Hand-over note: robotic mower for a garden-tool brand

I visited a consumer garden brand that sells under its own name and has its machines built under contract. Owners of sloping, uneven gardens return its current mower: it gets stuck and tears the turf where it turns. The brand wants a four-wheel-drive robotic lawn mower, 20,000 a year.

What they need:
- Lawns up to 1,500 m², mown through in a ten-hour day.
- 1.35 h of mowing per charge at an average draw of 95 W, on their own pack: 21.6 V, 6 Ah, 130 x 76 x 45.5 mm, 1 kg.
- Their dock: 32 V, 4 A, on two fingers 34 mm apart, 140 mm above the ground.
- Slopes of 35° and lawn edging 40 mm high. No torn turf when it turns.
- Cutting height set from the phone, at least 25 to 65 mm.
- No buried wire. It must find its way beside walls and under trees.
- IP56, as owners hose it down. It works up to 45 °C.
- It must withstand 300 N head-on when it runs into a wall, a 150 N slap on the stop control, and 110 N upward when lifted by its tail.
- At most 750 x 530 x 370 mm with the wheels straight, and 24 kg.
- Safety to IEC 60335-2-107: the blades stop when it is lifted or tipped, and one obvious control stops everything.
- Owners change battery and blades with hand tools.

Price: they will pay about 550 euros ex works, to sell at 1,400. They would rather lose a feature than the price.

Looks matter, since it stands in view all summer. The sides should take a colour of their own, so that they can vary the range. Processes and suppliers are ours to choose.

# The design

**What the garden asks of the drive**

At the 24 kg limit, a 35° slope pulls back with 24 x 9.81 x sin 35° = 135 N. Grip must reach tan 35° = 0.70 on all four wheels, so none may hang in the air.

The 40 mm edging is harder. A front wheel of 82 mm radius that was only pushed would need 70/42 = 1.7 times its load as thrust, more than the rear tyres can grip. Driven, with a grip of 0.7 and half the weight in front, each front wheel needs about 37 N x 0.082 m = 3.0 N m.

I take geared hub motors: 5.5 N m rated behind and 4 N m in front. Together they push 2 x 5.5/0.101 + 2 x 4/0.082 = 206 N.

**Turning, cutting and staying on the ground**

A ten-hour day holds three charges' worth of mowing, about 4 h, if a charge takes 2 h. At 0.6 m/s, with a fifth lost to overlap and turns, the cut width decides the area.

| Question | Option | At the brief's limits | Result |
|---|---|---|---|
| Turning | Four fixed wheels, skidding | Half wheelbase 196, half track about 193: tyres slide sideways about as far as they roll | Tears turf |
| | All four steered | Two more gearmotors and housings | Costs too much |
| | Front two steered | They roll round the rear axle's middle at 63.5° | Chosen |
| Cutting | One 180 mm disc | 1,260 m² a day | Too little |
| | Two 130 mm discs | A second motor, 0.85 kg, and a second spindle | Costs too much |
| | One 240 mm disc | 1,680 m² a day | Chosen |
| Uneven ground | Rigid frame | A wheel lifts and its drive is lost | Fails on slopes |
| | Rocking front axle only | Follows 34 mm of twist, but can't sense lifting | Half the job |
| | Rocking axle and sprung rear arms | 35 mm more at each rear wheel | Chosen |
| Finding its way | Satellite only | Blocked by walls and trees | Fails |
| | Lidar on top, stereo camera in front | Sees walls and trunks | Chosen |

The disc sits between the axles, 190 mm ahead of the rear one. The battery lies in the tail, the main board over the deck.

**A front axle that rocks and steers**

One U-shaped casting passes under the nose and carries a steering pod at each end. It rocks ±5° on a 12 mm pin, which moves each kingpin 17 mm up or down.

Each kingpin runs in two 20 x 37 x 9 bearings, 19 mm apart. With the whole front load of 120 N on one wheel and 100 N sideways at the ground, the lower bearing takes 100 x 213.5/19 = 1.1 kN, against a static rating of about 3.7 kN. The casting is weakest where its open columns turn into the pods, in a throat 9.5 mm deep: 30 N m over 210 mm³ gives 143 MPa, close to the yield of about 160, and the sharp corner there adds to it. The throat must be deepened and the corner rounded.

A 12 W worm gearmotor drives the kingpin through gears of 43:23. This gives 90°/s and 3.3 N m. The wheel's middle lies 1.5 mm from the steering axis, so scrubbing needs only about 0.5 N m; the rest is for stones and ruts. From lock to lock the pinion turns 337°, less than one turn, so one magnet and sensor read the angle absolutely.

**Rear arms that also feel a lift**

Each arm pivots lengthwise 22 mm from the centreline, 168 mm from the tyre's middle. A 5.8 N/mm spring, compressed 9.8 mm, carries 57 N. When the mower is picked up the arm droops 16 mm and its magnet leaves a Hall sensor.

**A deck that can give way**

Guide columns would bind in clippings. Two 85 mm parallel links keep the disc level instead, and let the deck rise up to 32 mm over a bump. A screw and lever swing them through 36°, so the cut runs from 20 to 70 mm. The 2.1 kg deck loads the nut with 21 x 85/34 = 52 N at most; the lift is rated for 100 N. A spring between lever and link takes over a third of the deck's weight, so the deck rises easily.

The 120 W motor gives 0.45 N m at 2,500 rpm. Six pivoting blades hang on two disc layers. A free-turning plate underneath rides on the grass, so the disc isn't braked.

**Hits, slaps and lifting**

- Wall: the bumper slides 6 mm, then meets a steel beam. With 150 N at each far end, the beam sees 150 x 87/145 = 90 MPa, against a yield of 355.
- Stop key: its two 3.6 mm pins reach their floors after 2.5 mm, before the switches bottom. 75 N on each is 7 MPa, where ASA bears about 40.
- Tail: 110 N at the grip pulls 110 x 134/83 = 178 N on the two rear screws.

**Keeping water out and heat moving**

Main board, charger and computer lie in a tub under a lid, on foam squeezed by a third. The 10 W computer can't be cooled inside, so it sits on a finned sink that closes a window in the floor. Over about 0.026 m² at 10 W/m²K it runs 38 K above the air, or 83 °C on the hottest day.

**Pieces at 20,000 a year**

This volume pays for moulds and dies. To hold the price, legs, arms, clevises and side carriers are each one piece that serves both sides.

| Pieces | Material | Process and what it asks |
|---|---|---|
| Outer covers, bumper shells, pod covers | ASA | Moulded; 2.2 to 2.8 mm walls, draft |
| Side panels | ASA, painted | Moulded; screws hidden behind |
| Nose housing, console, light strips | PC | Moulded |
| Lid; side guards | PC-ABS; PP | Moulded |
| Tub, deck, rims, comb | PP-GF30 | Moulded; deck's pin holes reamed |
| Nose and rear frames, links, lever, discs | PA6-GF30 | Moulded; frame pivots and link eyes reamed |
| Tyres | TPU | Moulded over keys on the rims |
| Front axle, legs, arms, clevises | Aluminium A380 | Die-cast, machined, powder coated |
| Disc hub, guard carrier | Aluminium 6061-T6 | Turned |
| Heat sink | Aluminium 6063-T6 | Sawn extrusion, anodised black |
| Guard plate; bumper beam | Aluminium 5052; steel S355 | Stamped |
| Side carriers; link bracket | Steel DC01; galvanised DX51D | Stamped and bent |
| Pins | Steel C10C | Cold headed, zinc plated |
| Kingpins | Stainless 303 | Turned |
| Steering gears | Sintered steel | Pressed, hardened |
| Blades | Stainless 420 | Stamped, hardened, ground |
| Gaskets | Closed-cell foam | Die-cut |

Bought: hub, steering, lift and blade motors, lidar, camera, computer, bearings, seals, dampers and sensors.

**Cables, assembly and service**

Front hub cables climb the legs, pass through the hollow kingpins and follow the axle inward. The blade motor's cable hangs in a slack loop. Hub motors, pods, blade motor and rain sensor plug into sealed sockets from outside.

Tub, computer, nose and rear frame come first, then boards, lift and lid. Struts, tail and sides follow, then front axle, deck, bumper, top covers, battery, wheels and comb. The battery comes out behind four hatch screws and a strap. Blade screws are reached through 12 mm holes in the guard plate.

**Check against the brief**

- 1,500 m² a day: 1,680 m² calculated. Strips steeper than 20° are cut only on the way up and take twice as long, so at most 1,680/1,500 - 1 = 12% of the lawn may be that steep, unless such strips can be cut across the slope; to be tested. For steeper lawns the brand must say whether a longer day will do.
- 1.35 h at 95 W: 129.6/95 = 1.36 h on a fresh pack. There is almost no reserve for ageing: a pack that has lost 2% falls short, so the draw must drop, or the brand must say if only a new pack counts; to be tested.
- Pack and dock: met. The bay takes 130 x 76 x 45.5 mm; the contacts, 34 mm apart, slope from 144 to 139 mm; charging takes 25.1 x 3.5 = 88 W of the dock's 128.
- 35° slope: met for torque, 206 N against 135 N. Grip is to be tested, and so are the front axle's columns, which have little reserve until their throat is deepened.
- 40 mm edging: met for clearance, with the deck raised; the lowest fixed point is at 52 mm. Climbing is to be tested.
- Turf: to be tested.
- Cutting height: met for range, 20 to 70 mm. Lift motor and radio module are there; the phone's app must still be written.
- Finding its way: to be tested.
- IP56 and 45 °C: to be tested. In 45 °C air the pack can't cool below its charging limit of 45 °C, so it won't recharge: the brand must say if its cells may charge hotter. The computer's maker must confirm the sink's 83 °C.
- 300 N: met at the beam; shells, guide screws and nose frame are to be tested. A full-speed hit carries 4 J and the bumper springs take 0.15 J, so the controller must slow the mower to 0.1 m/s before it touches anything that the camera sees, which leaves 21.7 x 0.1²/2 = 0.11 J. What the camera misses is still hit at full speed: held to 300 N, 4 J needs 13 mm of give, which the beam lacks, so a buffer must be added, as a lower speed would cost the 1,500 m² a day; to be tested.
- 150 N: met at the key's pins; lid to be tested.
- 110 N: 89 N a screw; tail shell and lid to be tested.
- Size: met, 661 x 475 x 332 mm of 750 x 530 x 370 with the wheels straight. Steered, the front wheels span about 560 mm.
- Mass: met, 21.7 kg of 24.
- IEC 60335-2-107: not yet met for lifting, which holds up release; the rest is to be tested. On descents beyond about 30° the struts carry almost nothing, so the arms can't tell a slope from a lift, and the inertial sensor can't feel a slow one. So the controller must brake the disc on every descent steeper than 20°, 10° before the struts go slack; the angle is to be proved on a ramp. Raised by its nose, the mower still rests on its rear arms and they feel nothing: the front wheels must get a lift sensor too, whose place and cost are to be worked out. It must stay loaded on a 35° climb, where little weight is left on the axle's pin. The model doesn't have this front sensor yet.
- Hand tools: met.
- Colour of the sides: met, the side panels are separate pieces.
- 550 euros: not costed. All pieces must be priced before release; if they cost more, the brand must choose what to drop. One disc, two steered wheels, unpowered suspension and shared castings serve it.

design.py (build123d, millimetres) builds the pieces and their assembly, and ends with product, the parts list, where each made piece names the folder of its shop programs. Its other words: bodies: what moves as one, the first standing still; joins: how the copies of a body hold; joints: a tree, each at 0 in the pose drawn; stops: copies that meet at the end of a range; loops: pins that close a linkage; couples: gears, screws, belts and cables; followers: pushed along until they touch; rolls: how it runs on the floor; springs: their two ends; cables: drawn only; order: each copy with the way it comes from, and how far; show: about six seconds of the product at work; along: threaded on before the wire is fixed; yearly: how many are made in a year; spec: the ratings, loads, sizes and flows of such a product; drives: what moves each axis; tools: tool points with their payload. Part 1 of 5:

FILE: design.py
"""X forward from the rear axle, Y left, Z up from the ground."""
from functools import cache
from math import acos, asin, atan2, cos, degrees, hypot, pi, radians, sin, tan

from build123d import *
from build123d.topology import topo_explore_connected_faces


# ---------------------------------------------------------------- Sizes
# Axes
WHEELBASE, KINGPIN_Y, STEER = 392, 195, 90
REAR_R, FRONT_R = 101, 82  # over the lugs
REAR_FACE, FRONT_FACE = 221, 219  # outer faces of the tyres
ROLL_Z, ROLL, ROLL_BORE = 121, 5, 14  # lengthwise pivot of the front axle and its swing each way
ARM_Y, ARM_Z, ARM_DROP, ARM_RISE = 22, 76, 5.5, 6.5  # swing arm pivot and its swing: 35 mm at the wheel
STRUT_X, STRUT_TOP, STRUT_FOOT = -46, (105, 210), (113, ARM_Z)
BUMP, KEY_TRAVEL, KEY_GAP = 6, 2.5, 1  # the stop key meets its switches after KEY_GAP

# Walls and fastenings
WALL, SKIN, COVER = 3, 2.5, 2.8
COVE, SKIN_COVE, RIB_COVE = WALL / 2, SKIN / 2, 1  # radii of the inside corners between walls, and at the roots of ribs and bosses
PILOT = {2.9: 2.3, 3.9: 3.1, 4.8: 3.8}  # cored holes for thread-forming screws
CLEAR = {2.9: 3.3, 3.9: 4.4, 4.8: 5.4}
BOSS = {2.9: 6, 3.9: 7.6, 4.8: 9}
PEG_D, CLIP_D, SOCKET_D, PEG_GRIP = 4, 5.6, 9, 7  # push-in studs of the covers, held by barbed clips
PEG_FLOAT = 1.2  # clips and sockets are oblong: a stud may lie so far off each way along them
PIN_D, PIN_GRIP = 8, 79.8  # arm and link pins
GROMMET_HOLE, BUNDLE_HOLE = 11, 18
PORT_HOLE, PORT_DEPTH, PLUG_IN, PLUG_OUT = 13, 20, 12, 13  # sealed sockets: their hole, and how far socket and plug reach from the wall's outer face
LEAD_IN, GASKET_T, GASKET_GAP = 0.5, 3, 2  # chamfer of the seats; foam gaskets, and what they are squeezed to
GATE_FLAT = 0.4  # rings, reflectors and light strips are gated on flats so deep, and the stubs clear their seats
MAGNET, HALL = (6.1, 2), (8, 6, 3)  # pocket of a magnet; a potted Hall sensor

# Wheels, built along Z with the tyre's outer face at 0
REAR_WHEEL = dict(lug=REAR_R, crown=94, edge=91.5, rim=88.5, width=62, eye=52, arm=74, tip=27, root=41, lug_w=7, screw=63, mark=57, motor=54)
FRONT_WHEEL = dict(lug=FRONT_R, crown=78, edge=75, rim=72.5, width=45, eye=42, arm=59, tip=22, root=34, lug_w=3.5, screw=52, mark=45, motor=37)
LUGS, LUG_ANGLE, CAP_ANGLE, CAP_TOP, MARK = 12, 4, 45, 10.5, (13, 4.6)
TREAD_KEY, RIM_BOLTS, RIM_BOLT_ANGLE = 1.5, 5, 18
COVER_T, COVER_SCREWS, COVER_POCKET = 2.2, 3, (9, 4)  # inner wheel covers; their screws lie so far inside the rim and under the tyre's face
WEB_Z, FLANGE_Z, HUB_D, HUB_BOLTS = -6, -37, 88, 50  # rim web, motor flange, motor shell and bolt circle radius
HUB_AXLE, HUB_FLATS, HUB_SEAT, HUB_THREAD = 12, 10, 6, 16  # M12 x 1.25 axle with flats, the wall it is bolted to
REAR_SEAT_Y, LEG_SEAT_Y = 146, -59

# Chassis tub and lid
TUB_PLAN = [(-78, 88, 24), (334, 88, 14), (358, 60, 14), (440, 60, 14)]
RIM, FLOOR, REAR_FLOOR, STEP_X, FLANGE, FLANGE_T = 232, 165, 125, 62, 6, 4.4
LID_TOP = RIM + WALL
LID_SCREWS, TAIL_LUG = [(-16, 99), (40, 99), (115, 99), (200, 99), (285, 99), (354.5, 81), (451, 35)], (-86.5, 40)
SEAL_GROOVE, SEAL_T = (0.1, 3.9, 2), 3  # from and to outside the tub's outline, and depth: the foam is squeezed by a third
CLEVIS_SCREWS = [(STRUT_X - 6, 99.5), (STRUT_X + 6, 99.5)]
REAR_FRAME_SCREWS = [(-58, 61), (48, 66)]
CARRIER_X, CARRIER_Y, CARRIER_FOOT = 198, 200, 54
CARRIER_SCREWS = [(CARRIER_X + step, y) for step, y in ((-58, 74), (0, 74), (58, 74), (-58, 50), (58, 50))]
BRACKET_SCREWS = [(308, 24), (333, 14)]
NOSE_SCREWS = [(373, 46), (426, 46)]
BOARD_T = 1.6
MAIN_BOARD, MAIN_Z, MAIN_FUSE = (95, 265, 76), 186, (124, 17.6)
MAIN_SCREWS = [(x, y) for x in (101, 170, 236) for y in (70, -70)] + [(x, 0) for x in (101, 182, 259)]
MAIN_PLUGS = {"battery": (107, 14), "battery thermistor": (100, 29), "blade": (107, -24), "blade signals": (100, -12), "charger": (133, 2),
              "left rear": (103, 46), "right rear": (103, -46), "left front": (257, 46), "right front": (257, -46), "left pod": (260, 17), "right pod": (260, -17),
              "left stop": (110, 0), "right stop": (117, 0), "left drop": (110, -11), "right drop": (117, -11), "lift": (251, -16), "home": (242, 3),
              "computer": (251, 19), "nose": (234, 24), "panel": (216, 24), "rain": (203, 24)}
CHARGER, CHARGER_AT, CHARGER_PLUGS = (66, 50), (300, 56), [(27, -9), (-27, -9)]
CHARGER_SCREWS = [(-28, 20), (24, 20), (-16, -20)]
SPREADER, SPREADER_Z, SPREADER_T = (364, 437, 35.5), FLOOR - GASKET_GAP, 9  # finned sink under a window in the floor: from and to along X, half width; top; base
FINS, FIN_X, FIN_PITCH, FIN_T, FIN_FOOT = 6, 379.5, 11, (2.4, 1.6), 129
SPREADER_WINDOW, SPREADER_SCREWS = (371, 429, -22, 22), [(373.5, 31), (429, 31)]
COMPUTER_X, COMPUTER, COMPUTER_SCREWS = 400, (54, 40, 11), [(-22, 0), (22, 14), (22, -14)]
COMPUTER_PLUGS = {"main board": (381, 14), "speaker": (392, 14), "lidar": (381, -14), "radio": (392, -14), "camera": (410, -14)}
BATTERY = (-84.5, 45.5, 38, 131.5, 177)  # 6S2P pack: from and to along X, half width, bottom, top
BATTERY_ROOM = 0.6  # over the pack, so that the lid always shuts on the rim
SOCKET_SCREWS, SOCKET_Z = [(52, 22.5)], 158  # the pack slides onto its socket
STRAP_Y, STRAP_Z, STRAP_T = 47, 155, 1.21
COLLAR_X, COLLAR_RECT = -91.5, (-54, 54, 131, 183)
REAR_ENTRY, BLADE_ENTRY, HUB_ENTRY, POD_ENTRY, RAIN_ENTRY = (10, 62), (76, 0), (389, 46), (410, 46), (350, -14)  # sockets
DROP_ENTRY, LIDAR_ENTRY, STOP_ENTRY, PANEL_ENTRY, RADIO_ENTRY, NOSE_ENTRY_Z, VENT = (26, 74), (21, 0), (112, 0), (222, 0), (254, 0), 205, (335, 40)  # grommets
DROP_MAGNET, DROP_SENSOR = (29, 76, ARM_Z), (36.4, 76, ARM_Z + 1.5)  # lifted, the arm droops and its magnet leaves the sensor
HOME, HOME_Z, HOME_RING = (43, 13), 157, (3.2, 9, 3)  # ring magnet on the deck, from the spindle: a sensor on the floor over it finds the greatest height
# Where the cables pierce the grommets that carry several: x or z, y and diameter
STOP_WAYS = [(1.5, 2.5, 2.5), (1.5, -2.5, 2.5), (-3, 0, 2.5)]
NOSE_WAYS = [(3, 0, 4), (-4.5, 0, 2.5), (-3, 3.5, 2), (-3, -3.5, 2), (0, 4.5, 2.5), (0, -4.5, 2.5)]
STRUT_LENGTH = hypot(STRUT_FOOT[0] - STRUT_TOP[0], STRUT_FOOT[1] - STRUT_TOP[1])
STRUT_LEAN = degrees(atan2(STRUT_FOOT[0] - STRUT_TOP[0], STRUT_TOP[1] - STRUT_FOOT[1]))
EYE_BORE, EYE_SEAT, EYE_BOSS, SLEEVE, DAMPER = 12, 27, 29, 18, 46  # bore; from the eye to the spring seat and to the damper; lengths of bush and damper body
STRUT_SPRING = dict(wire=3.5, outer=34, active_coils=9, free_length=90, fitted_length=round(STRUT_LENGTH - 2 * EYE_SEAT, 2))
BUMPER_COIL = dict(wire=0.9, outer=9, active_coils=8, free_length=30, fitted_length=23.7)
RELIEF_COIL = dict(wire=1.2, outer=11.5, active_coils=4, free_length=26, fitted_length=17)
KEY_COIL = dict(wire=0.6, outer=7, active_coils=9, free_length=31, fitted_length=23.8)

# Covers. A crown is rows of (x, centre height, square droop, sixth-power droop at Y = 80)
HOOD_CROWN = ((-130, 260, 12, 0), (-80, 276.5, 12, 0), (-30, 289, 12, 0), (20, 296, 12, 0), (70, 297, 11.5, 0), (130, 293, 10, 0),
              (190, 286, 9, 0), (250, 277.5, 8, 0), (320, 264.5, 7, 0), (390, 249, 6, 0))
SPINE_CROWN = ((30, 282, 6, 0), (90, 283, 6, 0), (150, 282, 6, 0), (210, 278.5, 7, 0), (270, 273, 9, 0), (330, 265, 10, 0.5),
               (390, 255, 10, 4), (440, 246.5, 7, 15), (490, 237.5, 3, 26), (545, 228, 2, 30))
DISH_CROWN = ((20, 278, 6, -18), (80, 279, 6, -18), (135, 278.5, 6, -18), (185, 276, 6.5, -18), (230, 272.7, 7.5, -18), (270, 269, 9, -19),
              (305, 264.5, 9.5, -20), (335, 261.5, 10, -22), (360, 263.5, 10, -22), (385, 271, 10, -22))
HOOD_EDGE_Z, HOOD_BEVEL = 267.6, 42
HOOD_TAIL = [(-91, 0, 150), (-79, 70, 45), (-10, 98, 200)]
HOOD_OPENING = [(82, 0, 150), (100, 88, 40), (225, 92, 900), (380, 86)]
HOOD_PEGS = [(-47, 20, 262), (52, 74, 262), (170, 96, 250), (315, 95, 246)]  # x, y and the top of the socket
SPINE_PEGS, SPINE_SCREWS, SPINE_SEAT = [(310, 72, 246), (402, 40, 243)], [(72, 46)], 274
TAIL_PLAN = [(-124, 0, 170), (-106, 82, 52), (-30, 111, 250), (40, 122, 200), (130, 124)]
TAIL_TOP, TAIL_EDGE, TAIL_SKIRT, ARCH_FOOT = 264.6, 256, 240, 174
TAIL_SCREWS, TAIL_PAD, TAIL_RIBS = [(-68, 44), (15, 78)], 1.5, (6, 245)  # ribs so far to each side of the screws, and their foot
FLANK_ROWS = [(30, 267.5, 204, 236, 216), (100, 265, 208, 229, 220), (170, 261, 210, 220, 221), (240, 254, 208.5, 210, 218.5),
              (310, 245, 204, 197, 212.5), (380, 233, 197, 182, 204)]  # x, top height, crease y and z, foot y
PANEL_TOP_Y, PANEL_FOOT, PANEL_T = 104, 135, 2.2
PANEL_LOW, PANEL_HIGH = [(CARRIER_X + step, 147) for step in (-52, 0, 52)], [(150, 186), (262, 180)]  # screws
GUARD_OUTLINE = [(124, 126, 14), (276, 126, 22), (303, 98, 14), (282, 52, 18), (113, 52, 18), (101, 88, 20)]
GUARD_FACE = [(131, 101, 5), (266, 101, 5), (272, 92, 5), (267, 68, 5), (129, 68, 5), (126, 86, 5)]
GUARD_Y = (219, 224, 237.5)
GUARD_SCREWS = [(CARRIER_X - 52, 78), (CARRIER_X, 92), (CARRIER_X + 52, 78)]
HATCH_X, HATCH_SEAT, HATCH_SCREWS = -96, -86.5, [(side * 72, z) for side in (1, -1) for z in (138, 219)]

# Lidar and controls
LIDAR_X, LIDAR_Z, LIDAR_TOP, CAGE_R, HEIGHT = 21, 262, 290, 30, 332
LIDAR_SCREWS, CAGE_SCREWS = [(LIDAR_X - 15, 35), (LIDAR_X + 15, 35)], 36
MOUND_PLAN = [(LIDAR_X - 63, 0, 60), (LIDAR_X - 55, 45, 26), (LIDAR_X + 40, 59, 24), (LIDAR_X + 47, 0, 140)]
MOUND_TOP, MOUND_PEGS, MOUND_GATE = 304, [(-20, 22, 270), (58, 20, 270)], LIDAR_X - 61.8  # the gate lies on a flat, 0.4 inside the rear edge
CONSOLE_PLAN = [(96, 50, 8), (200, 51, 900), (286, 46, 18), (295, 0, 120)]
CONSOLE_SCREWS, CONSOLE_SEAT, TOWER_FLOOR = [(104, 41), (262, 30)], 258, 254.5
CONSOLE_SEAL = (4, 1.5, 1.15)  # O-ring round each console screw where it leaves the lid, and the depth of its seat
WELL, WELL_Z, DISPLAY = (168, 234, 38), 268, (196, 232, 35)
KEYS, KEY_SIZE = [(184, y) for y in (-24, 0, 24)], 15
KEYPAD_PEGS = [(KEYS[0][0], 33)]  # they locate the keypad in the panel board
STOP_PLAN, STOP_FLANGE, STOP_TOP = [(113, 31, 12), (153, 45, 4)], 275.8, 292
STOP_GUIDES, STOP_SEAT, STOP_SWITCHES, STOP_EARS, STOP_Z = [(128, 19)], 266, [(143, 16)], 8.5, 257.5
PANEL_BOARD, PANEL_Z, PANEL_SCREWS = (163, 231.5, 40), 256, [(167, 34), (227.5, 34)]
PANEL_SKIRT, WELL_DRAINS, KEYPAD_BEAD = (159, 233.6, -42.4, 42.4, 4), (235.6, 238, 20, 32), 0.6  # the console shuts the board in on a gasket
KEY_SWITCH, STOP_SWITCH, SWITCH_TRAVEL = 5, 7, 2  # heights of the switches, and a stop switch's whole travel
RAIN_X, SPEAKER_X, MODEM_X, EAR_Z = 328, 78, 292, 245

# Nose and bumper
CHIN_PLAN, CHIN_Z, CHIN_PARTING, CHIN_TOP, MOUTH = [(456, 66, 2), (492, 66, 16)], 132, 163.5, 218, (45, 161)
NOSE_X, NOSE_Y, NOSE_FOOT = 499, 72.5, 161.3
BEZEL = [(42, 176, 8), (58, 203, 10), (47, 226, 8)]
LENS_Y, LENS_Z, LAMP = 33, 208, (32, 183.5, 189.5)
CAMERA_SCREWS, HOUSING_SCREWS = [(40, LENS_Z), (-40, LENS_Z)], [(54, 186), (-54, 186)]
CONTACTS, CONTACT_Z = [(468, 17)], 144
MAGNETS, MAGNET_LAG = [(478, 41)], 2  # each rests behind its Hall sensor, whose field falls by a fifth in the first millimetre of a bump
BUMPER_REAR = 484  # the wings' rear face: pushed in, it stays clear of the steered tyres
BUMPER_PLAN = [(471, 70, 4), (BUMPER_REAR, 78, 4), (BUMPER_REAR, 217, 4), (507, 217, 8), (531, 150, 250), (544, 0, 600)]
BUMPER_ROOF = [(0, 131.5, 518, 544), (106, 131.5, 510, 535), (124, 141, 504, 533), (150, 141, 502, 529), (195, 133, 496, 515), (225, 125.5, 492, 504)]  # y, top, x of crest and of front edge
BUMPER_SEAM, BUMPER_BAND, BUMPER_FOOT, MAGNET_Z, GUIDE_Z = 97, 122, 88, 129.3, 127
BUMPER_SCREWS, BUMPER_GUIDES, GUIDE_D, BUMPER_SPRING = [(521, 24), (514.5, 92), (495, 190)], [(482, 55)], 11, (32, 118, 484)
BEAM_REAR, BEAM_FRONT, BEAM_END, BEAM_T = BUMPER_REAR + 3.1, 504, 165, 3.04  # the beam stops a corner hit after 7 mm, short of the tyre
BEAM_PLAN = [(488, 41, 3), (474.6, 47, 3), (474.6, 64, 3), (BEAM_REAR, 74, 3), (BEAM_REAR, BEAM_END, 3), (BEAM_FRONT, BEAM_END, 3), (BEAM_FRONT, 78, 20), (510, 58, 20)]
BUMPER_DASHES, DASH_Z, BUMPER_DIMPLES = [(170, 190), (165, 167.5), (160, 162), (155, 157), (150, 152)], (115.5, 118.5), [(173, 111), (173, 124)]
MARK_DEPTH = 0.6
BUMPER_DRAINS, AXLE_DRAINS, REAR_DRAINS = [(500, 62), (494, 150)], [(408, 16.5), (408, 82.5)], [(-52, 36), (0, 45)]

# Front axle, pods and steering
POD_PLAN = [(353, 231, 16), (421, 231, 22), (451, 128, 120)]
AXLE_REAR, AXLE_FRONT, POD_INNER, COLUMN_Y = 366, 451, 88, 106
AXLE_WALL = 4
AXLE_FOOT, BEAM_TOP, POD_FLOOR, POD_SEAM, POD_TOP = 92, 140, 189.5, 228, 244.5
POD_SCREWS, POD_SEAT = [(370, 217), (412, 220), (377, 117), (435, 117)], 222
POD_MARK, POD_SLASHES = (111, 143, 194.5, 204.5), 4  # slashes between four corner marks on the front of each pod
POD_LIP, POD_SKIRT = 2.5, (374, 442, 143)  # lip inside the cover's seam, and the cover's skirt down the open column
LEG_TOP, LEG_PLATE, LEG_BORE, LEG_BOLTS, LEG_DOWEL = 184, 5, 18, 15, 3
LEG_SOCKET, LEG_CLIP = (-41, 127), (116, 6.5)  # the hub motor's socket in the leg; height and size of the hole that it clips into
NECK_D, NECK_Z = 52, 185
SEAL, BEARING, BEARING_Z, GEAR_Z, GEAR_W = (40, 47, 4), (20, 37, 9), (190, 209), 219, 7  # shaft seal and two 6904 bearings
HOUSING_D, HOUSING_TOP, HOUSING_STOCK, BEARING_FLOAT = 44, BEARING_Z[1] + BEARING[2], 0.6, 0.3  # the upper outer ring stands off its shoulder
SPACER = (20.1, 23.6, BEARING_Z[1] - BEARING_Z[0] - BEARING[2])  # between the inner rings, so that the nut doesn't load the balls
BEARING_SEAT, SEAL_SEAT = BEARING[1] - 0.02, SEAL[1] - 0.02  # N7 for a 6904 bearing
GEAR_MODULE, GEAR_TEETH, PINION_TEETH, PINION_ANGLE, GEAR_FLATS = 1, 43, 23, 20, 17.5  # the pinion makes less than one turn from lock to lock
FLATS_ROOM = 0.12  # between the kingpin's flats and the sintered gear's; the nut clamps the gear, so this adds no backlash
GEAR_CENTRES = GEAR_MODULE * (GEAR_TEETH + PINION_TEETH) / 2
PINION = (WHEELBASE + GEAR_CENTRES * sin(radians(PINION_ANGLE)), KINGPIN_Y - GEAR_CENTRES * cos(radians(PINION_ANGLE)))
PINION_Z, PINION_W = GEAR_Z - 0.5, GEAR_W + 1
STEER_EARS, STEER_EAR_Z, STEER_PILOT = [(-22, -19), (22, -19)], 206, (10, 193, 197)  # the gearmotor's pilot: diameter, from and to
# The pod board's angle sensor lies on the pinion's axis; places on the board are from its middle
POD_BOARD, POD_BOARD_TURN, POD_BOARD_Z, POD_SENSOR = (40, 31), 16, 234, (-12.5, 0)
POD_BOARD_SCREWS, POD_LAMPS, POD_PLUGS = [(4.5, 12), (4.5, -12)], [(18, 9.5), (18, -9.5)], [(13.5, 4.7), (13.5, -5.7)]
POD_BOARDS = [Pos(PINION[0], side * PINION[1], POD_BOARD_Z) * Rot(0, 0, side * POD_BOARD_TURN) * Pos(-POD_SENSOR[0], 0) for side in (1, -1)]
STRIP_PEG, *POD_POSTS = (tuple((POD_BOARDS[0] * Pos(spot)).position)[:2] for spot in POD_LAMPS[:1] + POD_BOARD_SCREWS)
CAP_PEGS = [(378, 175), (410, 135)]
M3_HOLE, M4_HOLE, M6_HOLE = (3, 7.5, 2.5, 9), (4, 9.5, 3.3, 11), (6, 11, 5, 13)  # thread and its depth, drill and its depth
COMB_FINS, COMB_FIN, COMB_PITCH, COMB_FOOT, COMB_SCREWS = 7, 9, 33, 53, [(382, 82), (434, 82)]

# Deck, drawn at the greatest cutting height
DECK_X, DECK_Z, DECK_R, CUT_R, CUT_HEIGHT, CUT_RANGE = 190, 92, 131, 120, 70, 50
HOME_AT = (DECK_X + HOME[0], HOME[1])
DECK_FOOT = CUT_HEIGHT - 4  # the skirt reaches below the blades
LINK, LINK_X, LINK_Z, LINK_Y = 85, 329, (116, 150), (27.5, 37.5)
LINK_SWING = degrees(asin(CUT_RANGE / LINK))
LIFT_X, LIFT_NUT, LINK_RAIL, LIFT_EARS, LIFT_EAR_Z = LINK_X - 34, 12, 6, 21, 180
LINK_EYE = PIN_D + 0.03  # reamed, as are the bracket and the deck to PIN_D: the disc hangs level within half a degree
LIFT_SEAL = (12, 2, 1.5)  # O-ring under the lift motor, and the depth of its seat
BRACKET_T, BRACKET_Y = 1.9, 39.7
BLADE, BLADE_HOLE, BLADES = (35, 18, 0.61), 9, 3  # three blades on each of the two layers
BLADE_R = CUT_R - BLADE[0] + BLADE_HOLE
DISC_R, DISC_PITCH, DISC_BOLTS, MOTOR_BOLTS = 103, 8.5, 19, 30
DISC_Z, GUARD_BOLTS = CUT_HEIGHT + 1.2, 19


# ---------------------------------------------------------------- Modelling aids
# An outline is a list of corners (u, v) or (u, v, radius): (x, y) across Z, (x, z) across Y, (y, z) across X.
UP, DOWN, FORE, AFT, LEFT, RIGHT = (0, 0, 1), (0, 0, -1), (1, 0, 0), (-1, 0, 0), (0, 1, 0), (0, -1, 0)
CUT, KEEP = Mode.SUBTRACT, Mode.INTERSECT


def slope(angle):
    return tan(radians(angle))


def point(axis, u, v, h):
    return Vector({"z": (u, v, h), "y": (u, h, v), "x": (h, u, v)}[axis])


def both(half):
    """An outline that is symmetric about v = 0."""
    return half + [(u, -v, *r) for u, v, *r in half[::-1] if v]


def across(half):
    """An outline that is symmetric about u = 0."""
    return half + [(-u, v, *r) for u, v, *r in half[::-1] if u]


def pairs(*spots):
    """Each spot on the left and on the right."""
    return [(x, side * y, *rest) for x, y, *rest in spots for side in (1, -1)]


def circle(radius, count, first=0):
    return [(radius * cos(radians(first + 360 * k / count)), radius * sin(radians(first + 360 * k / count))) for k in range(count)]


def rect(u0, u1, v0, v1, radius=0):
    return [(u0, v0, radius), (u1, v0, radius), (u1, v1, radius), (u0, v1, radius)]


def moved_corners(outline, inset):
    """For each corner, moved inward by inset: its tip, its radius, and the ways in, out and to its centre."""
    spots = [Vector(c[0], c[1]) for c in outline]
    turn = 1 if sum(a.cross(b).Z for a, b in zip(spots, spots[1:] + spots[:1])) > 0 else -1
    for k, corner in enumerate(outline):
        a, b = (spots[k] - spots[k - 1]).normalized(), (spots[(k + 1) % len(spots)] - spots[k]).normalized()
        inward = Vector(-a.Y - b.Y, a.X + b.X) * turn / (1 + a.dot(b))
        convex = 1 if a.cross(b).Z * turn > 0 else -1
        yield spots[k] + inward * inset, max(corner[2] - convex * inset, 0.4) if corner[2:] and corner[2] else 0, a, b, inward.normalized() * convex


def ring(outline, h, axis="z", inset=0):
    """The outline as a wire of lines and arcs at height h, moved inward by inset."""
    bends = []
    for tip, radius, a, b, to_centre in moved_corners(outline, inset):
        half = acos(a.dot(b)) / 2
        crest = tip + to_centre * radius * (1 / cos(half) - 1)
        bends.append([point(axis, p.X, p.Y, h) for p in ((tip - a * radius * tan(half), crest, tip + b * radius * tan(half)) if radius else (tip,))])
    edges = []
    for bend, after in zip(bends, bends[1:] + bends[:1]):
        edges += [Edge.make_three_point_arc(*bend)] if len(bend) > 1 else []
        edges.append(Edge.make_line(bend[-1], after[0]))
    return Wire(edges)


def prism(outline, start, end, draft=0, axis="z", inset=0):
    """The outline extruded from start to end, narrowing by the draft."""
    way = point(axis, 0, 0, end - start)
    solid = Solid.extrude(Face(ring(outline, start, axis, inset)), way)
    if not draft:
        return solid
    sides = [face for face in solid.faces() if abs(face.normal_at().dot(way.normalized())) < 0.5]
    return solid.draft(sides, Plane(point(axis, 0, 0, start), z_dir=way), draft)


def block(x0, x1, y0, y1, z0, z1, draft=0, radius=0):
    return prism(rect(x0, x1, y0, y1, radius), z0, z1, draft)


def stack(levels, axis="z"):
    """A ruled loft through (outline, height, inset)."""
    return Solid.make_loft([ring(outline, h, axis, inset) for outline, h, inset in levels], ruled=True)


def rod(at, way, length, d, draft=0):
    """A round pin of diameter d at its start, narrowing by the draft (or widening, if that is negative)."""
    plane = Plane(at, z_dir=way)
    return Solid.make_cone(d / 2, d / 2 - length * slope(draft), length, plane) if draft else Solid.make_cylinder(d / 2, length, plane)


def posts(spots, top, root, d, draft=0.6):
    """Upright or hanging bosses, d across at their free end."""
    return [rod((x, y, top), UP if root > top else DOWN, abs(root - top), d, -draft) for x, y, *_ in spots]


def holes(spots, mouth, floor, d, draft=0):
    return [rod((x, y, mouth), UP if floor > mouth else DOWN, abs(floor - mouth), d, draft) for x, y, *_ in spots]


def lead_in(at, way, d):
    """The chamfer at the mouth of a bore."""
    return rod(Vector(at) - Vector(way) * LEAD_IN, way, 3 * LEAD_IN, d + 4 * LEAD_IN, 45)


def tapped_hole(at, way, d, depth, drill, drilled):
    return [rod(at, way, depth, d), rod(at, way, drilled, drill)]


def band(outline, outer, inner, start, end, draft=0):
    """A closed wall between two insets of the outline; it thins by the draft on both sides."""
    return prism(outline, start, end, draft, inset=outer).cut(prism(outline, start, end, -draft, inset=inner))


def turned(profile):
    """A profile of (radius, z) revolved about Z."""
    return Solid.revolve(Face(ring(profile, 0, "y")), 360, Axis.Z)


def lowered(shape, by):
    return Pos(0, 0, -by) * shape


def crown_z(rows, x, y):
    """Height of a crowned surface given by rows of (x, centre height, square droop, sixth-power droop at Y = 80)."""
    a, b = next((a, b) for a, b in zip(rows, rows[1:]) if x <= b[0])
    z, square, sixth = (p + (q - p) * (x - a[0]) / (b[0] - a[0]) for p, q in zip(a[1:], b[1:]))
    return z - square * (y / 80) ** 2 - sixth * (y / 80) ** 6


@cache
def crown(rows, half):
    """All that lies under that surface."""
    sections = []
    for x, *_ in rows:
        arc = [Vector(x, half * k / 8, crown_z(rows, x, half * k / 8)) for k in range(-8, 9)]
        rest = [arc[-1], Vector(x, half, 100), Vector(x, -half, 100), arc[0]]
        sections.append(Wire([Edge.make_spline(arc, parameters=list(range(17))), *(Edge.make_line(p, q) for p, q in zip(rest, rest[1:]))]))
    return Solid.make_loft(sections)


def rounded(solid, radius, edges):
    return solid.fillet(radius, edges).solid()


def level_edges(part, *levels, longer=0):
    """The edges that lie level at these heights."""
    return part.edges().filter_by(lambda edge: edge.length > longer and any(all(abs((edge @ t).Z - z) < 0.01 for t in (0, 0.3, 1)) for z in levels))


def normals(part, edge):
    return [Face(face).normal_at(edge @ 0.4) for face in topo_explore_connected_faces(edge, part)]


def corners_of(part, edges):
    """Those of the edges along which two faces meet in a corner."""
    return edges.filter_by(lambda edge: len(ways := normals(part, edge)) == 2 and ways[0].get_angle(ways[1]) > 20)


def inside_corners(part, edges):
    def hollow(edge):
        a, b = normals(part, edge)
        return part.is_inside(edge @ 0.4 + (a - b).normalized() * 0.05)

    return corners_of(part, edges).filter_by(hollow)


def other_side(part):
    return mirror(part, Plane.XZ)


def oblong(d, start, end, draft=0):
    """d across, and longer along X by a stud's float each way."""
    return block(-d / 2 - PEG_FLOAT, d / 2 + PEG_FLOAT, -d / 2, d / 2, start, end, draft, d / 2 - 0.3)


# The clips of a cover all point at one spot, the lidar's axis or the middle between the spine's screws: they centre it there, however much it has shrunk
CLIP_SEATS = [Pos(x, y, z) * Rot(0, 0, degrees(atan2(y, x - centre)))
              for pegs, centre in ((HOOD_PEGS, LIDAR_X), (SPINE_PEGS, SPINE_SCREWS[0][0]), (MOUND_PEGS, LIDAR_X)) for x, y, z in pairs(*pegs)]


def sockets():
    """Bosses on the lid that take the covers' studs in their clips, with a pad where they overhang its edge; and their holes."""
    bosses = [seat * oblong(SOCKET_D, 0, RIM + 1 - seat.position.Z, -0.6) for seat in CLIP_SEATS]
    pads = [lowered(seat * oblong(SOCKET_D + 0.8, 0, WALL), seat.position.Z - RIM) for seat in CLIP_SEATS if abs(seat.position.Y) > TUB_PLAN[0][1]]
    return bosses + pads, [seat * oblong(CLIP_D, 0, -PEG_GRIP, 0.6) for seat in CLIP_SEATS]


def studs(spots):
    return [rod((x, y, z - PEG_GRIP), UP, 45, PEG_D, -0.6) for x, y, z in spots]


def screw_bosses(spots, seat, size, d=None):
    """Bosses that hang from a cover down to their seat, cored all the way."""
    return [post.cut(hole) for post, hole in zip(posts(spots, seat, seat + 50, d or BOSS[size]), holes(spots, seat, seat + 50, PILOT[size], 0.55))]


def clipped(features, body):
    return [solid for feature in features for solid in feature.intersect(body).solids()]


# ---------------------------------------------------------------- Top covers
@cache
def hood_body():
    bevel = both(HOOD_TAIL + [(60, 105.5, 200), (200, 98, 600), (385, 74)])
    rise = slope(HOOD_BEVEL)
    return crown(HOOD_CROWN, 145).intersect(prism(bevel, 225, 302, HOOD_BEVEL, inset=(225 - HOOD_EDGE_Z) * rise)).solid()


def make_upper_cover():
    plan = both(HOOD_TAIL + [(50, 103.7, 200), (350, 103.7, 5), (358, 80)])
    with BuildPart() as cover:
        add(hood_body().cut(lowered(hood_body(), COVER)))
        add(prism(plan, 220, 310), mode=KEEP)
        add(prism(both(HOOD_OPENING), 220, 310), mode=CUT)
        add(prism(both(MOUND_PLAN), 270, 310, inset=-0.3), mode=CUT)
        add(block(-100, -70, -54, 54, 255, 285).cut(prism(plan, 250, 290, inset=4)), mode=CUT)  # finger notch over the tail
        add(clipped(studs(pairs(*HOOD_PEGS)), lowered(hood_body(), 1)))
    return cover.part


@cache
def spine_body():
    dish = block(40, 378, -70, 70, 240, 310).cut(crown(DISH_CROWN, 76))
    return crown(SPINE_CROWN, 98).cut(dish).solid()


def make_spine_cover():
    plan = both([(62, 58, 6), (100, 66), (124, 84.5, 30), (160, 89.2, 100), (225, 91, 900), (350, 86.5, 15), (364, 76, 15), (497, 76, 22), (510, 46, 60), (513, 0, 200)])
    with BuildPart() as cover:
        add(spine_body().cut(lowered(spine_body(), COVER)))
        add(prism(plan, 190, 310), mode=KEEP)
        add(prism(both(CONSOLE_PLAN), 250, 310, inset=-0.4), mode=CUT)
        add(prism(rect(RAIN_X - 6, RAIN_X + 6, -13, 13, 5.9), 245, 280), mode=CUT)
        # Wall of the recess under the upper cover, slotted for the speaker
        wall = prism(both(HOOD_OPENING), 270, 296, 0.8, inset=-4).cut(prism(both(HOOD_OPENING), 270, 296, -0.8, inset=-1))
        wall = wall.intersect(block(60, 120, -62, 62, 269, 297, 2)).solid().intersect(lowered(hood_body(), COVER + 0.3)).solid()
        add(wall.cut(lowered(spine_body(), 1), *(block(70, 110, y - 1.2, y + 1.2, 283, 297, -1) for y in range(-42, 43, 7))))
        add(clipped(studs(pairs(*SPINE_PEGS)) + posts(pairs(*SPINE_SCREWS), SPINE_SEAT - SKIN, 290, 12), lowered(spine_body(), 1)))
        add(holes(pairs(*SPINE_SCREWS), SPINE_SEAT, 283, 8.2, -1) + holes(pairs(*SPINE_SCREWS), SPINE_SEAT, 265, CLEAR[3.9]), mode=CUT)
    return cover.part


@cache
def console_body():
    x0, x1, half = WELL
    well = prism(both([(x0, half - 2), (x0 + 2, half), (x1 + 2, half), (x1 + 4, half - 2)]), WELL_Z, WELL_Z + 16, -36)
    return lowered(crown(SPINE_CROWN, 98), 1).cut(well).solid()


def make_console():
    x0, x1, half = DISPLAY
    with BuildPart() as console:
        add(console_body().cut(lowered(console_body(), SKIN)))
        add(prism(both(CONSOLE_PLAN), 250, 310), mode=KEEP)
        guide = prism(both(STOP_PLAN), STOP_FLANGE, 290, -1, inset=-2.6)
        add(clipped([guide] + screw_bosses(pairs(*CONSOLE_SCREWS), CONSOLE_SEAT, 3.9, 9.5), lowered(console_body(), 1)))
        add(clipped([band(rect(*PANEL_SKIRT), -0.8, 0.8, LID_TOP + GASKET_GAP, 285, -0.55)], lowered(console_body(), 1)))
        add(prism(both(STOP_PLAN), STOP_FLANGE, 290, 0.6, inset=-0.4), mode=CUT)
        add([block(*WELL_DRAINS[:2], side * WELL_DRAINS[2], side * WELL_DRAINS[3], 260, WELL_Z + 1, radius=1) for side in (1, -1)], mode=CUT)
        add([block(x0, x1, -half, half, WELL_Z - 1.2, WELL_Z + 0.01, radius=2), block(x0 + 4, x1 - 4, 5 - half, half - 5, 260, WELL_Z, radius=2)], mode=CUT)
        add([block(x - KEY_SIZE / 2, x + KEY_SIZE / 2, y - KEY_SIZE / 2, y + KEY_SIZE / 2, 260, WELL_Z + 0.01, radius=3) for x, y in KEYS], mode=CUT)
    return console.part


PANEL_GASKET, SPREADER_GASKET = (rect(*PANEL_SKIRT), -2.3, 2.3), (rect(*SPREADER_WINDOW, 3), -4.8, -0.3)  # an outline and two insets from it


def make_panel_gasket():
    return single(band(*PANEL_GASKET, 0, GASKET_T))


def make_display_window():
    x0, x1, half = DISPLAY
    with BuildPart() as window:
        with BuildSketch():
            RectangleRounded(x1 - x0 - 0.4, 2 * half - 0.4, 2)
        extrude(amount=1.2)
    return window.part


KEYPAD_PLAN = rect(KEYS[0][0] - 10, KEYS[0][0] + 10, -35, 35, 3)


def keypad_body(inset):
    foot, top = PANEL_Z + BOARD_T, WELL_Z - SKIN
    mat = prism(KEYPAD_PLAN, foot - inset, top - inset, 2, inset=inset)
    side = KEY_SIZE / 2 - 0.4
    return mat.fuse(*(prism(rect(x - side, x + side, y - side, y + side, 2.8), top - 3, WELL_Z + 1 - inset, 2, inset=inset) for x, y in KEYS))


def make_keypad():
    with BuildPart() as pad:
        add(keypad_body(0))
        add(keypad_body(1.5), mode=CUT)
        add(band(KEYPAD_PLAN, 0.5, 1.8, WELL_Z - SKIN, WELL_Z - SKIN + KEYPAD_BEAD, 15))  # sealing bead, which the console presses flat
        add(posts(KEYS, PANEL_Z + BOARD_T + KEY_SWITCH + 0.5, WELL_Z, 3.5, 2))  # plungers over the switches
        add(posts(pairs(*KEYPAD_PEGS), PANEL_Z - 1, WELL_Z - SKIN - 1, 3))
    return pad.part


def stop_key_body(inset):
    top = [(121, 23, 8), (143, 33, 3)]
    return stack([(both(STOP_PLAN), STOP_FLANGE - 1.8 - inset, inset), (both(STOP_PLAN), 286 - inset / 2, inset + 0.3), (both(top), STOP_TOP - inset, inset / 2)])


def make_stop_key():
    with BuildPart() as key:
        add([stop_key_body(0), prism(both(STOP_PLAN), STOP_FLANGE - 1.8, STOP_FLANGE, inset=-2.2)])
        add(stop_key_body(2.2), mode=CUT)
        fillet(inside_corners(key.part, key.edges().filter_by_position(Axis.Z, STOP_FLANGE + 5, STOP_TOP)), SKIN_COVE)
        add(posts(pairs(*STOP_GUIDES), STOP_SEAT - 7, STOP_TOP - 1, 3.6))  # guide pins inside the springs
        add(posts(pairs(*STOP_SWITCHES), STOP_Z + STOP_SWITCH + KEY_GAP, STOP_TOP - 1.5, 3.2))  # plungers
    return key.part


@cache
def mound_body():
    """The cone round the lidar, which runs out into the upper cover."""
    def loop(points):
        return Wire([Edge.make_spline(points, periodic=True, parameters=list(range(len(points) + 1)))])

    plan, centre = Face(ring(both(MOUND_PLAN), 0)), Vector(LIDAR_X, 0)
    ways = [Vector(x, y) for x, y in circle(1, 24)]
    rim = [max((v.center() for v in plan.intersect(Edge.make_line(centre, centre + way * 100)).vertices()), key=lambda p: (p - centre).length) for way in ways]
    top = [centre + way * (CAGE_R + 3) + Vector(0, 0, MOUND_TOP) for way in ways]
    foot = [a + (Vector(p.X, p.Y, crown_z(HOOD_CROWN, p.X, p.Y) + 1.2) - a) * 1.3 for a, p in zip(top, rim)]
    return Solid.make_loft([loop([Vector(p.X, p.Y, 250) for p in foot]), loop(foot), loop(top)], ruled=True)


def cage_toes(gap):
    """The cage's four legs run out into notches of the collar."""
    toe = block(CAGE_R - 2, CAGE_R + 3 + gap, -3 - gap, 3 + gap, LIDAR_TOP, MOUND_TOP + 1, 1)
    return [Rot(0, 0, 45 + 90 * k) * toe for k in range(4)]


def make_lidar_collar():
    with BuildPart() as collar:
        add(mound_body().intersect(prism(both(MOUND_PLAN), 260, 310)).solid())
        add([lowered(mound_body(), SKIN), block(MOUND_GATE - 2, MOUND_GATE, -20, 20, 260, 310)], mode=CUT)
        add([rod((LIDAR_X, 0, 295), UP, 15, 2 * CAGE_R + 1.6)] + [Pos(LIDAR_X, 0, 0) * toe for toe in cage_toes(0.4)], mode=CUT)
        add(clipped(studs(pairs(*MOUND_PEGS)), lowered(mound_body(), 1)))
    return collar.part


def make_lidar_cage():
    centre, bar = HEIGHT - CAGE_R, 3.5
    with BuildPart() as cage:
        with Locations((0, 0, centre)):
            Sphere(CAGE_R, rotation=(0, 90, 0))
            Sphere(CAGE_R - bar, rotation=(0, 90, 0), mode=CUT)
        arches = [Rot(0, 0, turn) * block(-40, 40, -3, 3, centre + 2, HEIGHT + 1, 1.5) for turn in (45, -45)]
        add(arches[0].fuse(arches[1], rod((0, 0, HEIGHT - 6), UP, 7, 17, 3)), mode=KEEP)
        add(turned([(CAGE_R - bar + 0.2, LIDAR_TOP), (CAGE_R + 0.5, LIDAR_TOP), (CAGE_R + 0.2, centre + 3.5), (CAGE_R - bar - 0.2, centre + 3.5)]))
        add(cage_toes(0))
        with BuildSketch(Plane.XY.offset(LIDAR_TOP)):  # ears
            with PolarLocations(CAGE_SCREWS - 2, 4, 45):
                RectangleRounded(12, 9, 3)
            with PolarLocations(CAGE_SCREWS, 4, 45):
                Circle(1.7, mode=CUT)
        extrude(amount=2.5)
    return cage.part


# ---------------------------------------------------------------- Tail, flanks and guards
def arch_x(y, z):
    """The wall of the rear wheel arch."""
    return 97 + 0.415 * (y - 207) - 0.127 * (z - 226)


def panel_x(y, z):
    """The rear edge of a side panel."""
    return 111 + 0.32 * (y - 206) - 0.15 * (z - 227)


def between_arches(rear, behind, ahead):
    """The room between a rear face and the front wheel arch, each moved inward."""
    def side_view(y):
        front = 310 - 0.46 * (y - 204) - ahead
        return [(rear(y, 90) + behind, 90), (front - 0.39 * 106, 90), (front, 196, 16 - ahead), (front + 3, 290), (rear(y, 290) + behind, 290)]

    return stack([(side_view(y), y, 0) for y in (70, 240)], "y")


@cache
def tail_body(inset):
    top = both([(x + 2, y - 2 if y else 0, r) for x, y, r in HOOD_TAIL] + [(50, 102, 200), (130, 102)])
    return stack([(both(TAIL_PLAN), ARCH_FOOT - 4 - inset, inset - 1.5), (both(TAIL_PLAN), TAIL_EDGE - 0.8 * inset, inset), (top, TAIL_TOP - inset, inset / 5)])


def tail_front(gap):
    return stack([([(arch_x(max(abs(y), 95), z) - gap, z) for z in (150, 290)] + [(200, 290), (200, 150)], y, 0) for y in (-140, -95, 95, 140)], "y")

def tail_ribs(side):
    """Two ribs from the grip past both screws of a side, with a box round each screw's stand."""
    (x, y), (front_x, front_y) = TAIL_SCREWS
    (half, foot), span = TAIL_RIBS, hypot(front_x - x, front_y - y)
    ribs = [block(-70, span + half + 0.9, v - 0.9, v + 0.9, TAIL_TOP, foot, 0.55) for v in (-half, half)]
    ribs += [block(u - 0.9, u + 0.9, -half, half, TAIL_TOP, foot, 0.55) for u in (-half, half, span - half, span + half)]
    return [Pos(x, side * y, 0) * Rot(0, 0, side * degrees(atan2(front_y - y, front_x - x))) * rib for rib in ribs]


def tail_opening():
    """All that lies under the edge of the skirt."""
    return prism([(-160, TAIL_SKIRT), (-19, TAIL_SKIRT, 12), (-2, ARCH_FOOT, 6), (140, ARCH_FOOT), (140, 140), (-160, 140)], -150, 150, axis="y")


def make_tail_shoulder():
    """Its overhang is the carrying handle."""
    room = tail_body(SKIN)
    with BuildPart() as tail:
        add(tail_body(0))
        add([rounded(room, SKIN_COVE, level_edges(room, TAIL_EDGE - 0.8 * SKIN)), tail_front(0.3)], mode=CUT)
        add(tail_opening(), mode=CUT)
        add(prism(both([(-55, 30, 5), (5, 64, 20), (130, 64)]), 258, 270), mode=CUT)
        add(clipped(tail_ribs(1) + tail_ribs(-1), tail_body(1)) + posts(pairs(*TAIL_SCREWS), TAIL_TOP + TAIL_PAD, TAIL_TOP - 1, 15, 20))
        add(holes(pairs(*TAIL_SCREWS), 258, 270, CLEAR[4.8]), mode=CUT)
    return tail.part


@cache
def flank_body(inset):
    """The side of the body, inset from the face of the side panel."""
    sections = []
    for x, top, crease_y, crease_z, foot_y in FLANK_ROWS:
        fall = (top - crease_z) / (crease_y - PANEL_TOP_Y)
        middle = ((PANEL_TOP_Y + crease_y) / 2, (top + crease_z) / 2 + 3, 300)
        sections.append(ring([(80, top + 24 * (fall - 0.06)), middle, (crease_y, crease_z, 16), (foot_y, 100), (80, 100)], x, "x", inset))
    return Solid.make_loft(sections)


@cache
def flank_shape(inset):
    return flank_body(PANEL_T + 0.15 + inset).intersect(between_arches(arch_x, 1.1 * inset, 1.1 * inset)).solid()


PANEL_SEATS = [(x, CARRIER_Y, z) for x, z in PANEL_LOW] + [(x, 193, z) for x, z in PANEL_HIGH]


def make_flank_left():
    room = flank_shape(SKIN)
    ends = corners_of(room, room.edges().filter_by_position(Axis.Y, 100, 240).filter_by_position(Axis.Z, 110, 290))
    with BuildPart() as flank:
        add(flank_shape(0).cut(rounded(room, SKIN_COVE, ends)))
        add(prism([(101, 280), (100, 194), (152, 191), (200, 150), (207, 113), (230, 112.7), (230, 280)], 20, 200, axis="x")
            .fuse(prism([(101, 280), (100, 162), (200, 160), (207, 113), (230, 112.7), (230, 280)], 200, 380, axis="x")), mode=KEEP)
        add(clipped([rod(seat, LEFT, 25, 13, -1) for seat in PANEL_SEATS], flank_shape(1)))  # cups for the panel's bosses
        fillet(inside_corners(flank.part, flank.edges(Select.LAST)), RIB_COVE)
        add([rod((x, y + 2, z), LEFT, 25, 8.6, -1) for x, y, z in PANEL_SEATS] + [rod(seat, LEFT, 2, CLEAR[3.9]) for seat in PANEL_SEATS], mode=CUT)
    return flank.part


def make_flank_right():
    return other_side(make_flank_left())


def make_side_panel_left():
    rear, front = panel_x(216, PANEL_FOOT), 282
    corners = [(rear - 1, PANEL_FOOT, 15), (front + 2, PANEL_FOOT, 18), (front + 30, 190), (400, 200), (400, 290), (20, 290), (20, 200), (rear - 12, 190)]
    with BuildPart() as panel:
        add(flank_body(0).cut(flank_body(PANEL_T)))
        add(between_arches(panel_x, 0, -0.5), mode=KEEP)
        add(prism(corners, PANEL_TOP_Y + 0.2, 240, axis="y"), mode=KEEP)
        bosses = [rod((x, y + 2, z), LEFT, 25, BOSS[3.9], -0.6).cut(rod((x, y + 2, z), LEFT, 25, PILOT[3.9], 0.55)) for x, y, z in PANEL_SEATS]
        add(clipped(bosses, flank_body(1)))
    return panel.part


def make_side_panel_right():
    return other_side(make_side_panel_left())


def guard_body(inset):
    edge, shoulder, face = GUARD_Y
    return stack([(GUARD_OUTLINE, edge - inset, inset), (GUARD_OUTLINE, shoulder - 0.7 * inset, inset + 0.1), (GUARD_FACE, face - inset, inset / 4)], "y")


def make_side_guard_left():
    with BuildPart() as guard:
        add(guard_body(0))
        add(guard_body(WALL), mode=CUT)
        for x, z in GUARD_SCREWS:
            seat, length = (x, CARRIER_Y, z), GUARD_Y[2] - WALL - CARRIER_Y
            add(rod(seat, LEFT, length + 1, BOSS[3.9], -0.6))
            add(clipped([prism(rect(x - u, x + u, z - v, z + v), CARRIER_Y, CARRIER_Y + length + 1, -0.55, "y") for u, v in ((13, 0.7), (0.7, 8))], prism(GUARD_FACE, 190, 240, axis="y", inset=-4)))
            add(rod(seat, LEFT, length - 0.5, PILOT[3.9] + 0.1, 0.52), mode=CUT)
    return guard.part


def make_side_guard_right():
    return other_side(make_side_guard_left())


def hatch_body(inset):
    return prism(both([(HATCH_X, 92, 34), (-50, 92.8)]), 110, 250, inset=inset)


def make_rear_hatch():
    with BuildPart() as hatch:
        add(hatch_body(0))
        add(hatch_body(SKIN), mode=CUT)
        add(prism([(-97, 239.7), (-85, 239.4), (-85, 226.5), (-68, 226.2), (-68, 125.8), (-97, 125.4)], -100, 100, axis="y"), mode=KEEP)
        add(clipped([rod((HATCH_SEAT, y, z), AFT, 11, 12, -2) for y, z in HATCH_SCREWS], hatch_body(1)))
        add([rod((HATCH_SEAT - SKIN, y, z), AFT, 10, 8.2, -2) for y, z in HATCH_SCREWS] + [rod((HATCH_SEAT, y, z), AFT, SKIN, CLEAR[3.9]) for y, z in HATCH_SCREWS], mode=CUT)
        add([prism(rect(-56, 56, z - 0.7, z + 0.7), HATCH_X + 1.5, HATCH_X + 12, 0.55, "x") for z in (126.6, 189)])  # ribs keep the gasket pressed
        with BuildSketch(Plane.YZ.offset(HATCH_X)):  # label recesses and the notch to prise it off
            with Locations((0, 219)):
                RectangleRounded(104, 30, 3)
            with Locations((0, 163)), GridLocations(56, 33, 2, 2):
                RectangleRounded(52, 26, 2)
            with Locations((0, 127.5)):
                SlotOverall(36, 3)
        extrude(amount=0.6, mode=CUT)
    return hatch.part


# ---------------------------------------------------------------- Nose and bumper
def housing_body(inset):
    plan = prism(both([(430, NOSE_Y + 3), (NOSE_X, NOSE_Y - 0.5, 14)]), 150, 240, inset=inset)
    front = prism(across([(90, NOSE_FOOT - 0.7), (90, 207), (60, 227.5, 30), (0, 232.5, 300)]), 440, NOSE_X + 5, 0.7, "x", inset)
    return plan.intersect(front).solid()


def chin_x(z, inset=0):
    """The rear face of the nose frame's upright wall, or with inset its front face."""
    x = CHIN_PLAN[0][0]
    return x + 4.2 - (z - CHIN_Z - WALL) * slope(0.6) if inset else x + abs(z - CHIN_PARTING) * slope(0.7)


def housing_back():
    """All that lies behind its edge."""
    return prism([(488, 130), (488, 150), (487, 172, 20), (476, 202, 14), (453, 213), (453, 220), (461, 222), (461, 260), (420, 260), (420, 130)], -100, 100, axis="y")


def make_nose_housing():
    with BuildPart() as housing:
        add(housing_body(0))
        add(housing_body(SKIN), mode=CUT)
        fillet(inside_corners(housing.part, housing.edges().filter_by_position(Axis.X, NOSE_X - SKIN - 0.1, NOSE_X)), SKIN_COVE)
        add(housing_back(), mode=CUT)
        add(prism(across(BEZEL), NOSE_X - 5, NOSE_X + 5, axis="x", inset=5), mode=CUT)
        for y, z in HOUSING_SCREWS:
            seat = chin_x(z, 1) + 0.04
            add(rod((seat, y, z), FORE, NOSE_X - 1.5 - seat, BOSS[3.9], -0.55))
            add(rod((seat, y, z), FORE, NOSE_X - SKIN - 1.5 - seat, PILOT[3.9] + 0.15, 0.52), mode=CUT)
    return housing.part


def make_camera_bezel():
    half, low, high = LAMP
    with BuildPart() as bezel:
        add(stack([(across(BEZEL), NOSE_X, 0), (across(BEZEL), NOSE_X + 1.8, 0.04), (across(BEZEL), NOSE_X + 5.5, 2.5)], "x"))
        add(stack([(across(BEZEL), NOSE_X + 2, 6.5), (across(BEZEL), NOSE_X + 5.5, 3.8)], "x"), mode=CUT)
        for side in (1, -1):  # hoods round the lenses
            hood = [(side * (LENS_Y + y), LENS_Z + z, 3) for y, z in ((-11, 10), (7, 10), (14, -1), (10, -10), (-7, -10), (-14, 1))]
            add(stack([(hood, NOSE_X + 1.2, 1.5), (hood, NOSE_X + 2, 0)], "x"), mode=CUT)
            add(rod((NOSE_X, side * LENS_Y, LENS_Z), FORE, 2, 14.4), mode=CUT)
        recess = across([(half + 2, low - 0.9), (half + 10, high + 5)])
        add(stack([(recess, NOSE_X + 1.2, 0.5), (recess, NOSE_X + 2, 0)], "x"), mode=CUT)
        add(prism(rect(-half, half, low, high, 1.5), NOSE_X, NOSE_X + 2, axis="x", inset=-0.15), mode=CUT)
    return bezel.part


def bumper_plan(corner):
    """The outline, with no outer corner of a smaller radius."""
    return [(x, y, r if k == 1 else max(r, corner)) for k, (x, y, r) in enumerate(BUMPER_PLAN)]


@cache
def bumper_body(inset, corner=0):
    def section(top, crest, edge):
        return [(460, 80), (460, top), (crest, top), (edge + (edge - crest) / 2, BUMPER_BAND - (top - BUMPER_BAND) / 2), (edge + 20, 80)]

    rows = [(-y, *rest) for y, *rest in BUMPER_ROOF[:0:-1]] + BUMPER_ROOF
    roof = stack([(section(*rest), y, 0) for y, *rest in rows], "y")
    return prism(both(bumper_plan(corner)), BUMPER_SEAM - inset, 145, 1, inset=inset).intersect(lowered(roof, 1.08 * inset)).solid()


def bumper_rooms():
    """The hollows of its middle and of both shoulders, rounded where the walls meet the roof."""
    valley = BUMPER_ROOF[1][0]

    def eaves(room):
        edges = corners_of(room, room.edges()).filter_by(lambda edge: edge.center().Z > BUMPER_SEAM and abs(abs(edge.center().Y) - valley) > 0.01)
        return edges.filter_by(lambda edge: any(abs(way.Z) < 0.1 for way in normals(room, edge)))

    rooms = [bumper_body(SKIN, 5.5).intersect(block(400, 600, y0, y1, 50, 200)).solid() for y0, y1 in ((-230, -valley), (-valley, valley), (valley, 230))]
    return [rounded(room, SKIN_COVE, eaves(room)) for room in rooms]


def bumper_spring_holes():
    y, z, _ = BUMPER_SPRING
    return [rod((476, side * y, z), AFT, 60, 9.8) for side in (1, -1)]


def bumper_dimples():
    """Round recesses in the rear face of each end."""
    return [rod((BUMPER_REAR + 1.2, side * y, z), AFT, 60, 7) for y, z in BUMPER_DIMPLES for side in (1, -1)]


def make_bumper_top():
    spring_y, spring_z, seat = BUMPER_SPRING
    (low, high), slot, anvil = DASH_Z, GUIDE_D / 2 + 0.3, BEAM_FRONT + BUMP - 0.1
    with BuildPart() as bumper:
        add(bumper_body(0))
        add(bumper_rooms(), mode=CUT)
        for side in (1, -1):  # a ribbed wall that meets the beam, a rib beyond it and a spring seat
            ribs = [block(x, 545, side * y - 1, side * y + 1, 142, 104, 0.55) for x, y in ((anvil + 1, 125), (anvil + 1, 145), (anvil + 1, BEAM_END), (BUMPER_REAR + 1, 180))]
            wall = block(anvil, anvil + 2.2, side * 123, side * (BEAM_END + 2), 142, GUIDE_Z - 9, 0.55)
            add(clipped(ribs + [wall, block(seat - 0.2, seat + 2.2, side * spring_y - 7, side * spring_y + 7, 131, spring_z - 7, 0.55)], bumper_body(1)))
            dashes = [[(side * y0, low), (side * y1, low), (side * (y1 + 1), high), (side * (y0 + 1), high)] for y0, y1 in BUMPER_DASHES]
            add([prism(dash, 505, 540, axis="x").cut(bumper_body(MARK_DEPTH)) for dash in dashes], mode=CUT)
        add(clipped(screw_bosses(pairs(*BUMPER_SCREWS), BUMPER_SEAM, 3.9), bumper_body(1)))
        add([block(472, x + slot + 3 + BUMP, y - slot - 3, y + slot + 3, 130, GUIDE_Z + 0.5, 0.6) for x, y in pairs(*BUMPER_GUIDES)])  # pads round the guide slots
        add([block(x - slot, x + slot + BUMP, y - slot, y + slot, 125, 135, radius=slot - 0.1) for x, y in pairs(*BUMPER_GUIDES)], mode=CUT)
        add(posts(pairs(*MAGNETS), GUIDE_Z + 0.5, 130, 9))
        add(bumper_spring_holes() + bumper_dimples() + holes(pairs(*MAGNETS), 132, MAGNET_Z, MAGNET[0]), mode=CUT)
    return bumper.part


def make_bumper_beam():
    """The bumper slides on it, rests against its rear edge and is stopped by its front edge."""
    with BuildPart() as beam:
        extrude(Face(ring(both(BEAM_PLAN), 0)), BEAM_T, dir=UP)
        add(holes(pairs(*BUMPER_GUIDES), 0, BEAM_T, CLEAR[4.8]), mode=CUT)
    return beam.part


def tray_body(inset, corner=0):
    plan = bumper_plan(corner)
    foot = [(max(x - 12, BUMPER_REAR + 13) if x > 500 else x, min(y, 207), r) for x, y, r in plan]  # its ends are long enough for their two corners
    return stack([(both(foot), BUMPER_FOOT + inset, 0.8 + inset * 0.7), (both(plan), BUMPER_SEAM - 2 + inset * 0.6, inset + 0.1), (both(plan), BUMPER_SEAM + inset, inset)])


def make_bumper_tray():
    screws, room = pairs(*BUMPER_SCREWS), tray_body(SKIN, 7)
    with BuildPart() as tray:
        add(tray_body(0))
        add(rounded(room, SKIN_COVE, level_edges(room, BUMPER_FOOT + SKIN)), mode=CUT)
        add(posts(screws, BUMPER_SEAM, BUMPER_FOOT + 1.5, 12, 2))
        add(holes(screws, BUMPER_SEAM - SKIN, BUMPER_FOOT - 1, 8.2, -2) + holes(screws, BUMPER_SEAM, BUMPER_SEAM - SKIN, CLEAR[3.9]), mode=CUT)
        add(holes(pairs(*BUMPER_DRAINS), BUMPER_FOOT, BUMPER_FOOT + SKIN, 5), mode=CUT)
    return tray.part


# ---------------------------------------------------------------- Front axle and pods
AXLE_PLAN = both([(AXLE_REAR, POD_INNER - 8, 100)] + POD_PLAN)


@cache
def axle_body(inset):
    plan = AXLE_PLAN
    body = prism(plan, POD_SEAM + inset, AXLE_FOOT + inset, 0.7, inset=inset)
    for side in (1, -1):
        room = [(side * (COLUMN_Y - 2), 60), (side * COLUMN_Y, POD_FLOOR, 8), (side * 260, POD_FLOOR), (side * 260, 60)]
        body = body.cut(prism(room, 330, 480, axis="x", inset=-inset))
        if not inset:  # bevel round the foot of the pod
            bevel = stack([(plan, POD_FLOOR - 1, 3.8), (plan, POD_FLOOR + 4, -1)])
            body = body.cut(block(330, 480, side * (COLUMN_Y + 9), side * 260, POD_FLOOR - 1, POD_FLOOR + 4).cut(bevel))
    return body.solid()


def axle_wall_x(rear):
    """Outer faces of the axle beam at the pivot."""
    lean = (POD_SEAM - ROLL_Z) * slope(0.7)
    return AXLE_REAR + lean if rear else AXLE_FRONT - lean


def pod_seam(gap):
    """What the pod's cover takes of its inner end."""
    return [(0, 187 - gap), (97 + gap, 187 - gap), (98.5 + gap, 215), (118 + gap, POD_SEAM - gap / 9), (260, POD_SEAM - gap / 9), (260, 260), (0, 260)]


def machined(blank, cuts):
    with BuildPart() as piece:
        add(blank)
        add(cuts, mode=CUT)
    return piece.part


def single(solid):
    with BuildPart() as part:
        add(solid)
    return part.part


def pod_marks(side):
    y0, y1, z0, z1 = POD_MARK
    slashes = [[(y, z0), (y + 2.2, z0), (y + 6.2, z1), (y + 4, z1)] for y in (y0 + 5.5 + 5 * k for k in range(POD_SLASHES))]
    corners = [[(y + a * u, z + b * v) for u, v in ((0, 0), (3.5, 0), (3.5, 1.2), (1.2, 1.2), (1.2, 3.5), (0, 3.5))] for y, a in ((y0, 1), (y1, -1)) for z, b in ((z0, 1), (z1, -1))]
    return [prism([(side * y, z) for y, z in mark], 440, 455, axis="x").cut(axle_body(MARK_DEPTH)) for mark in slashes + corners]


STEER_SEATS = pairs(*[(PINION[0] + x, PINION[1] + y) for x, y in STEER_EARS])


def axle_window():
    """The room for the nose and for the pods' covers; its sides lean 3 degrees, as the die's halves shut along them."""
    return prism(across([(POD_INNER - 2, BEAM_TOP, 14), (POD_INNER + 0.5, 187), (97.3, 187), (98.8, 215), (118.3, POD_SEAM), (118.3, 260)]), 330, 480, axis="x")
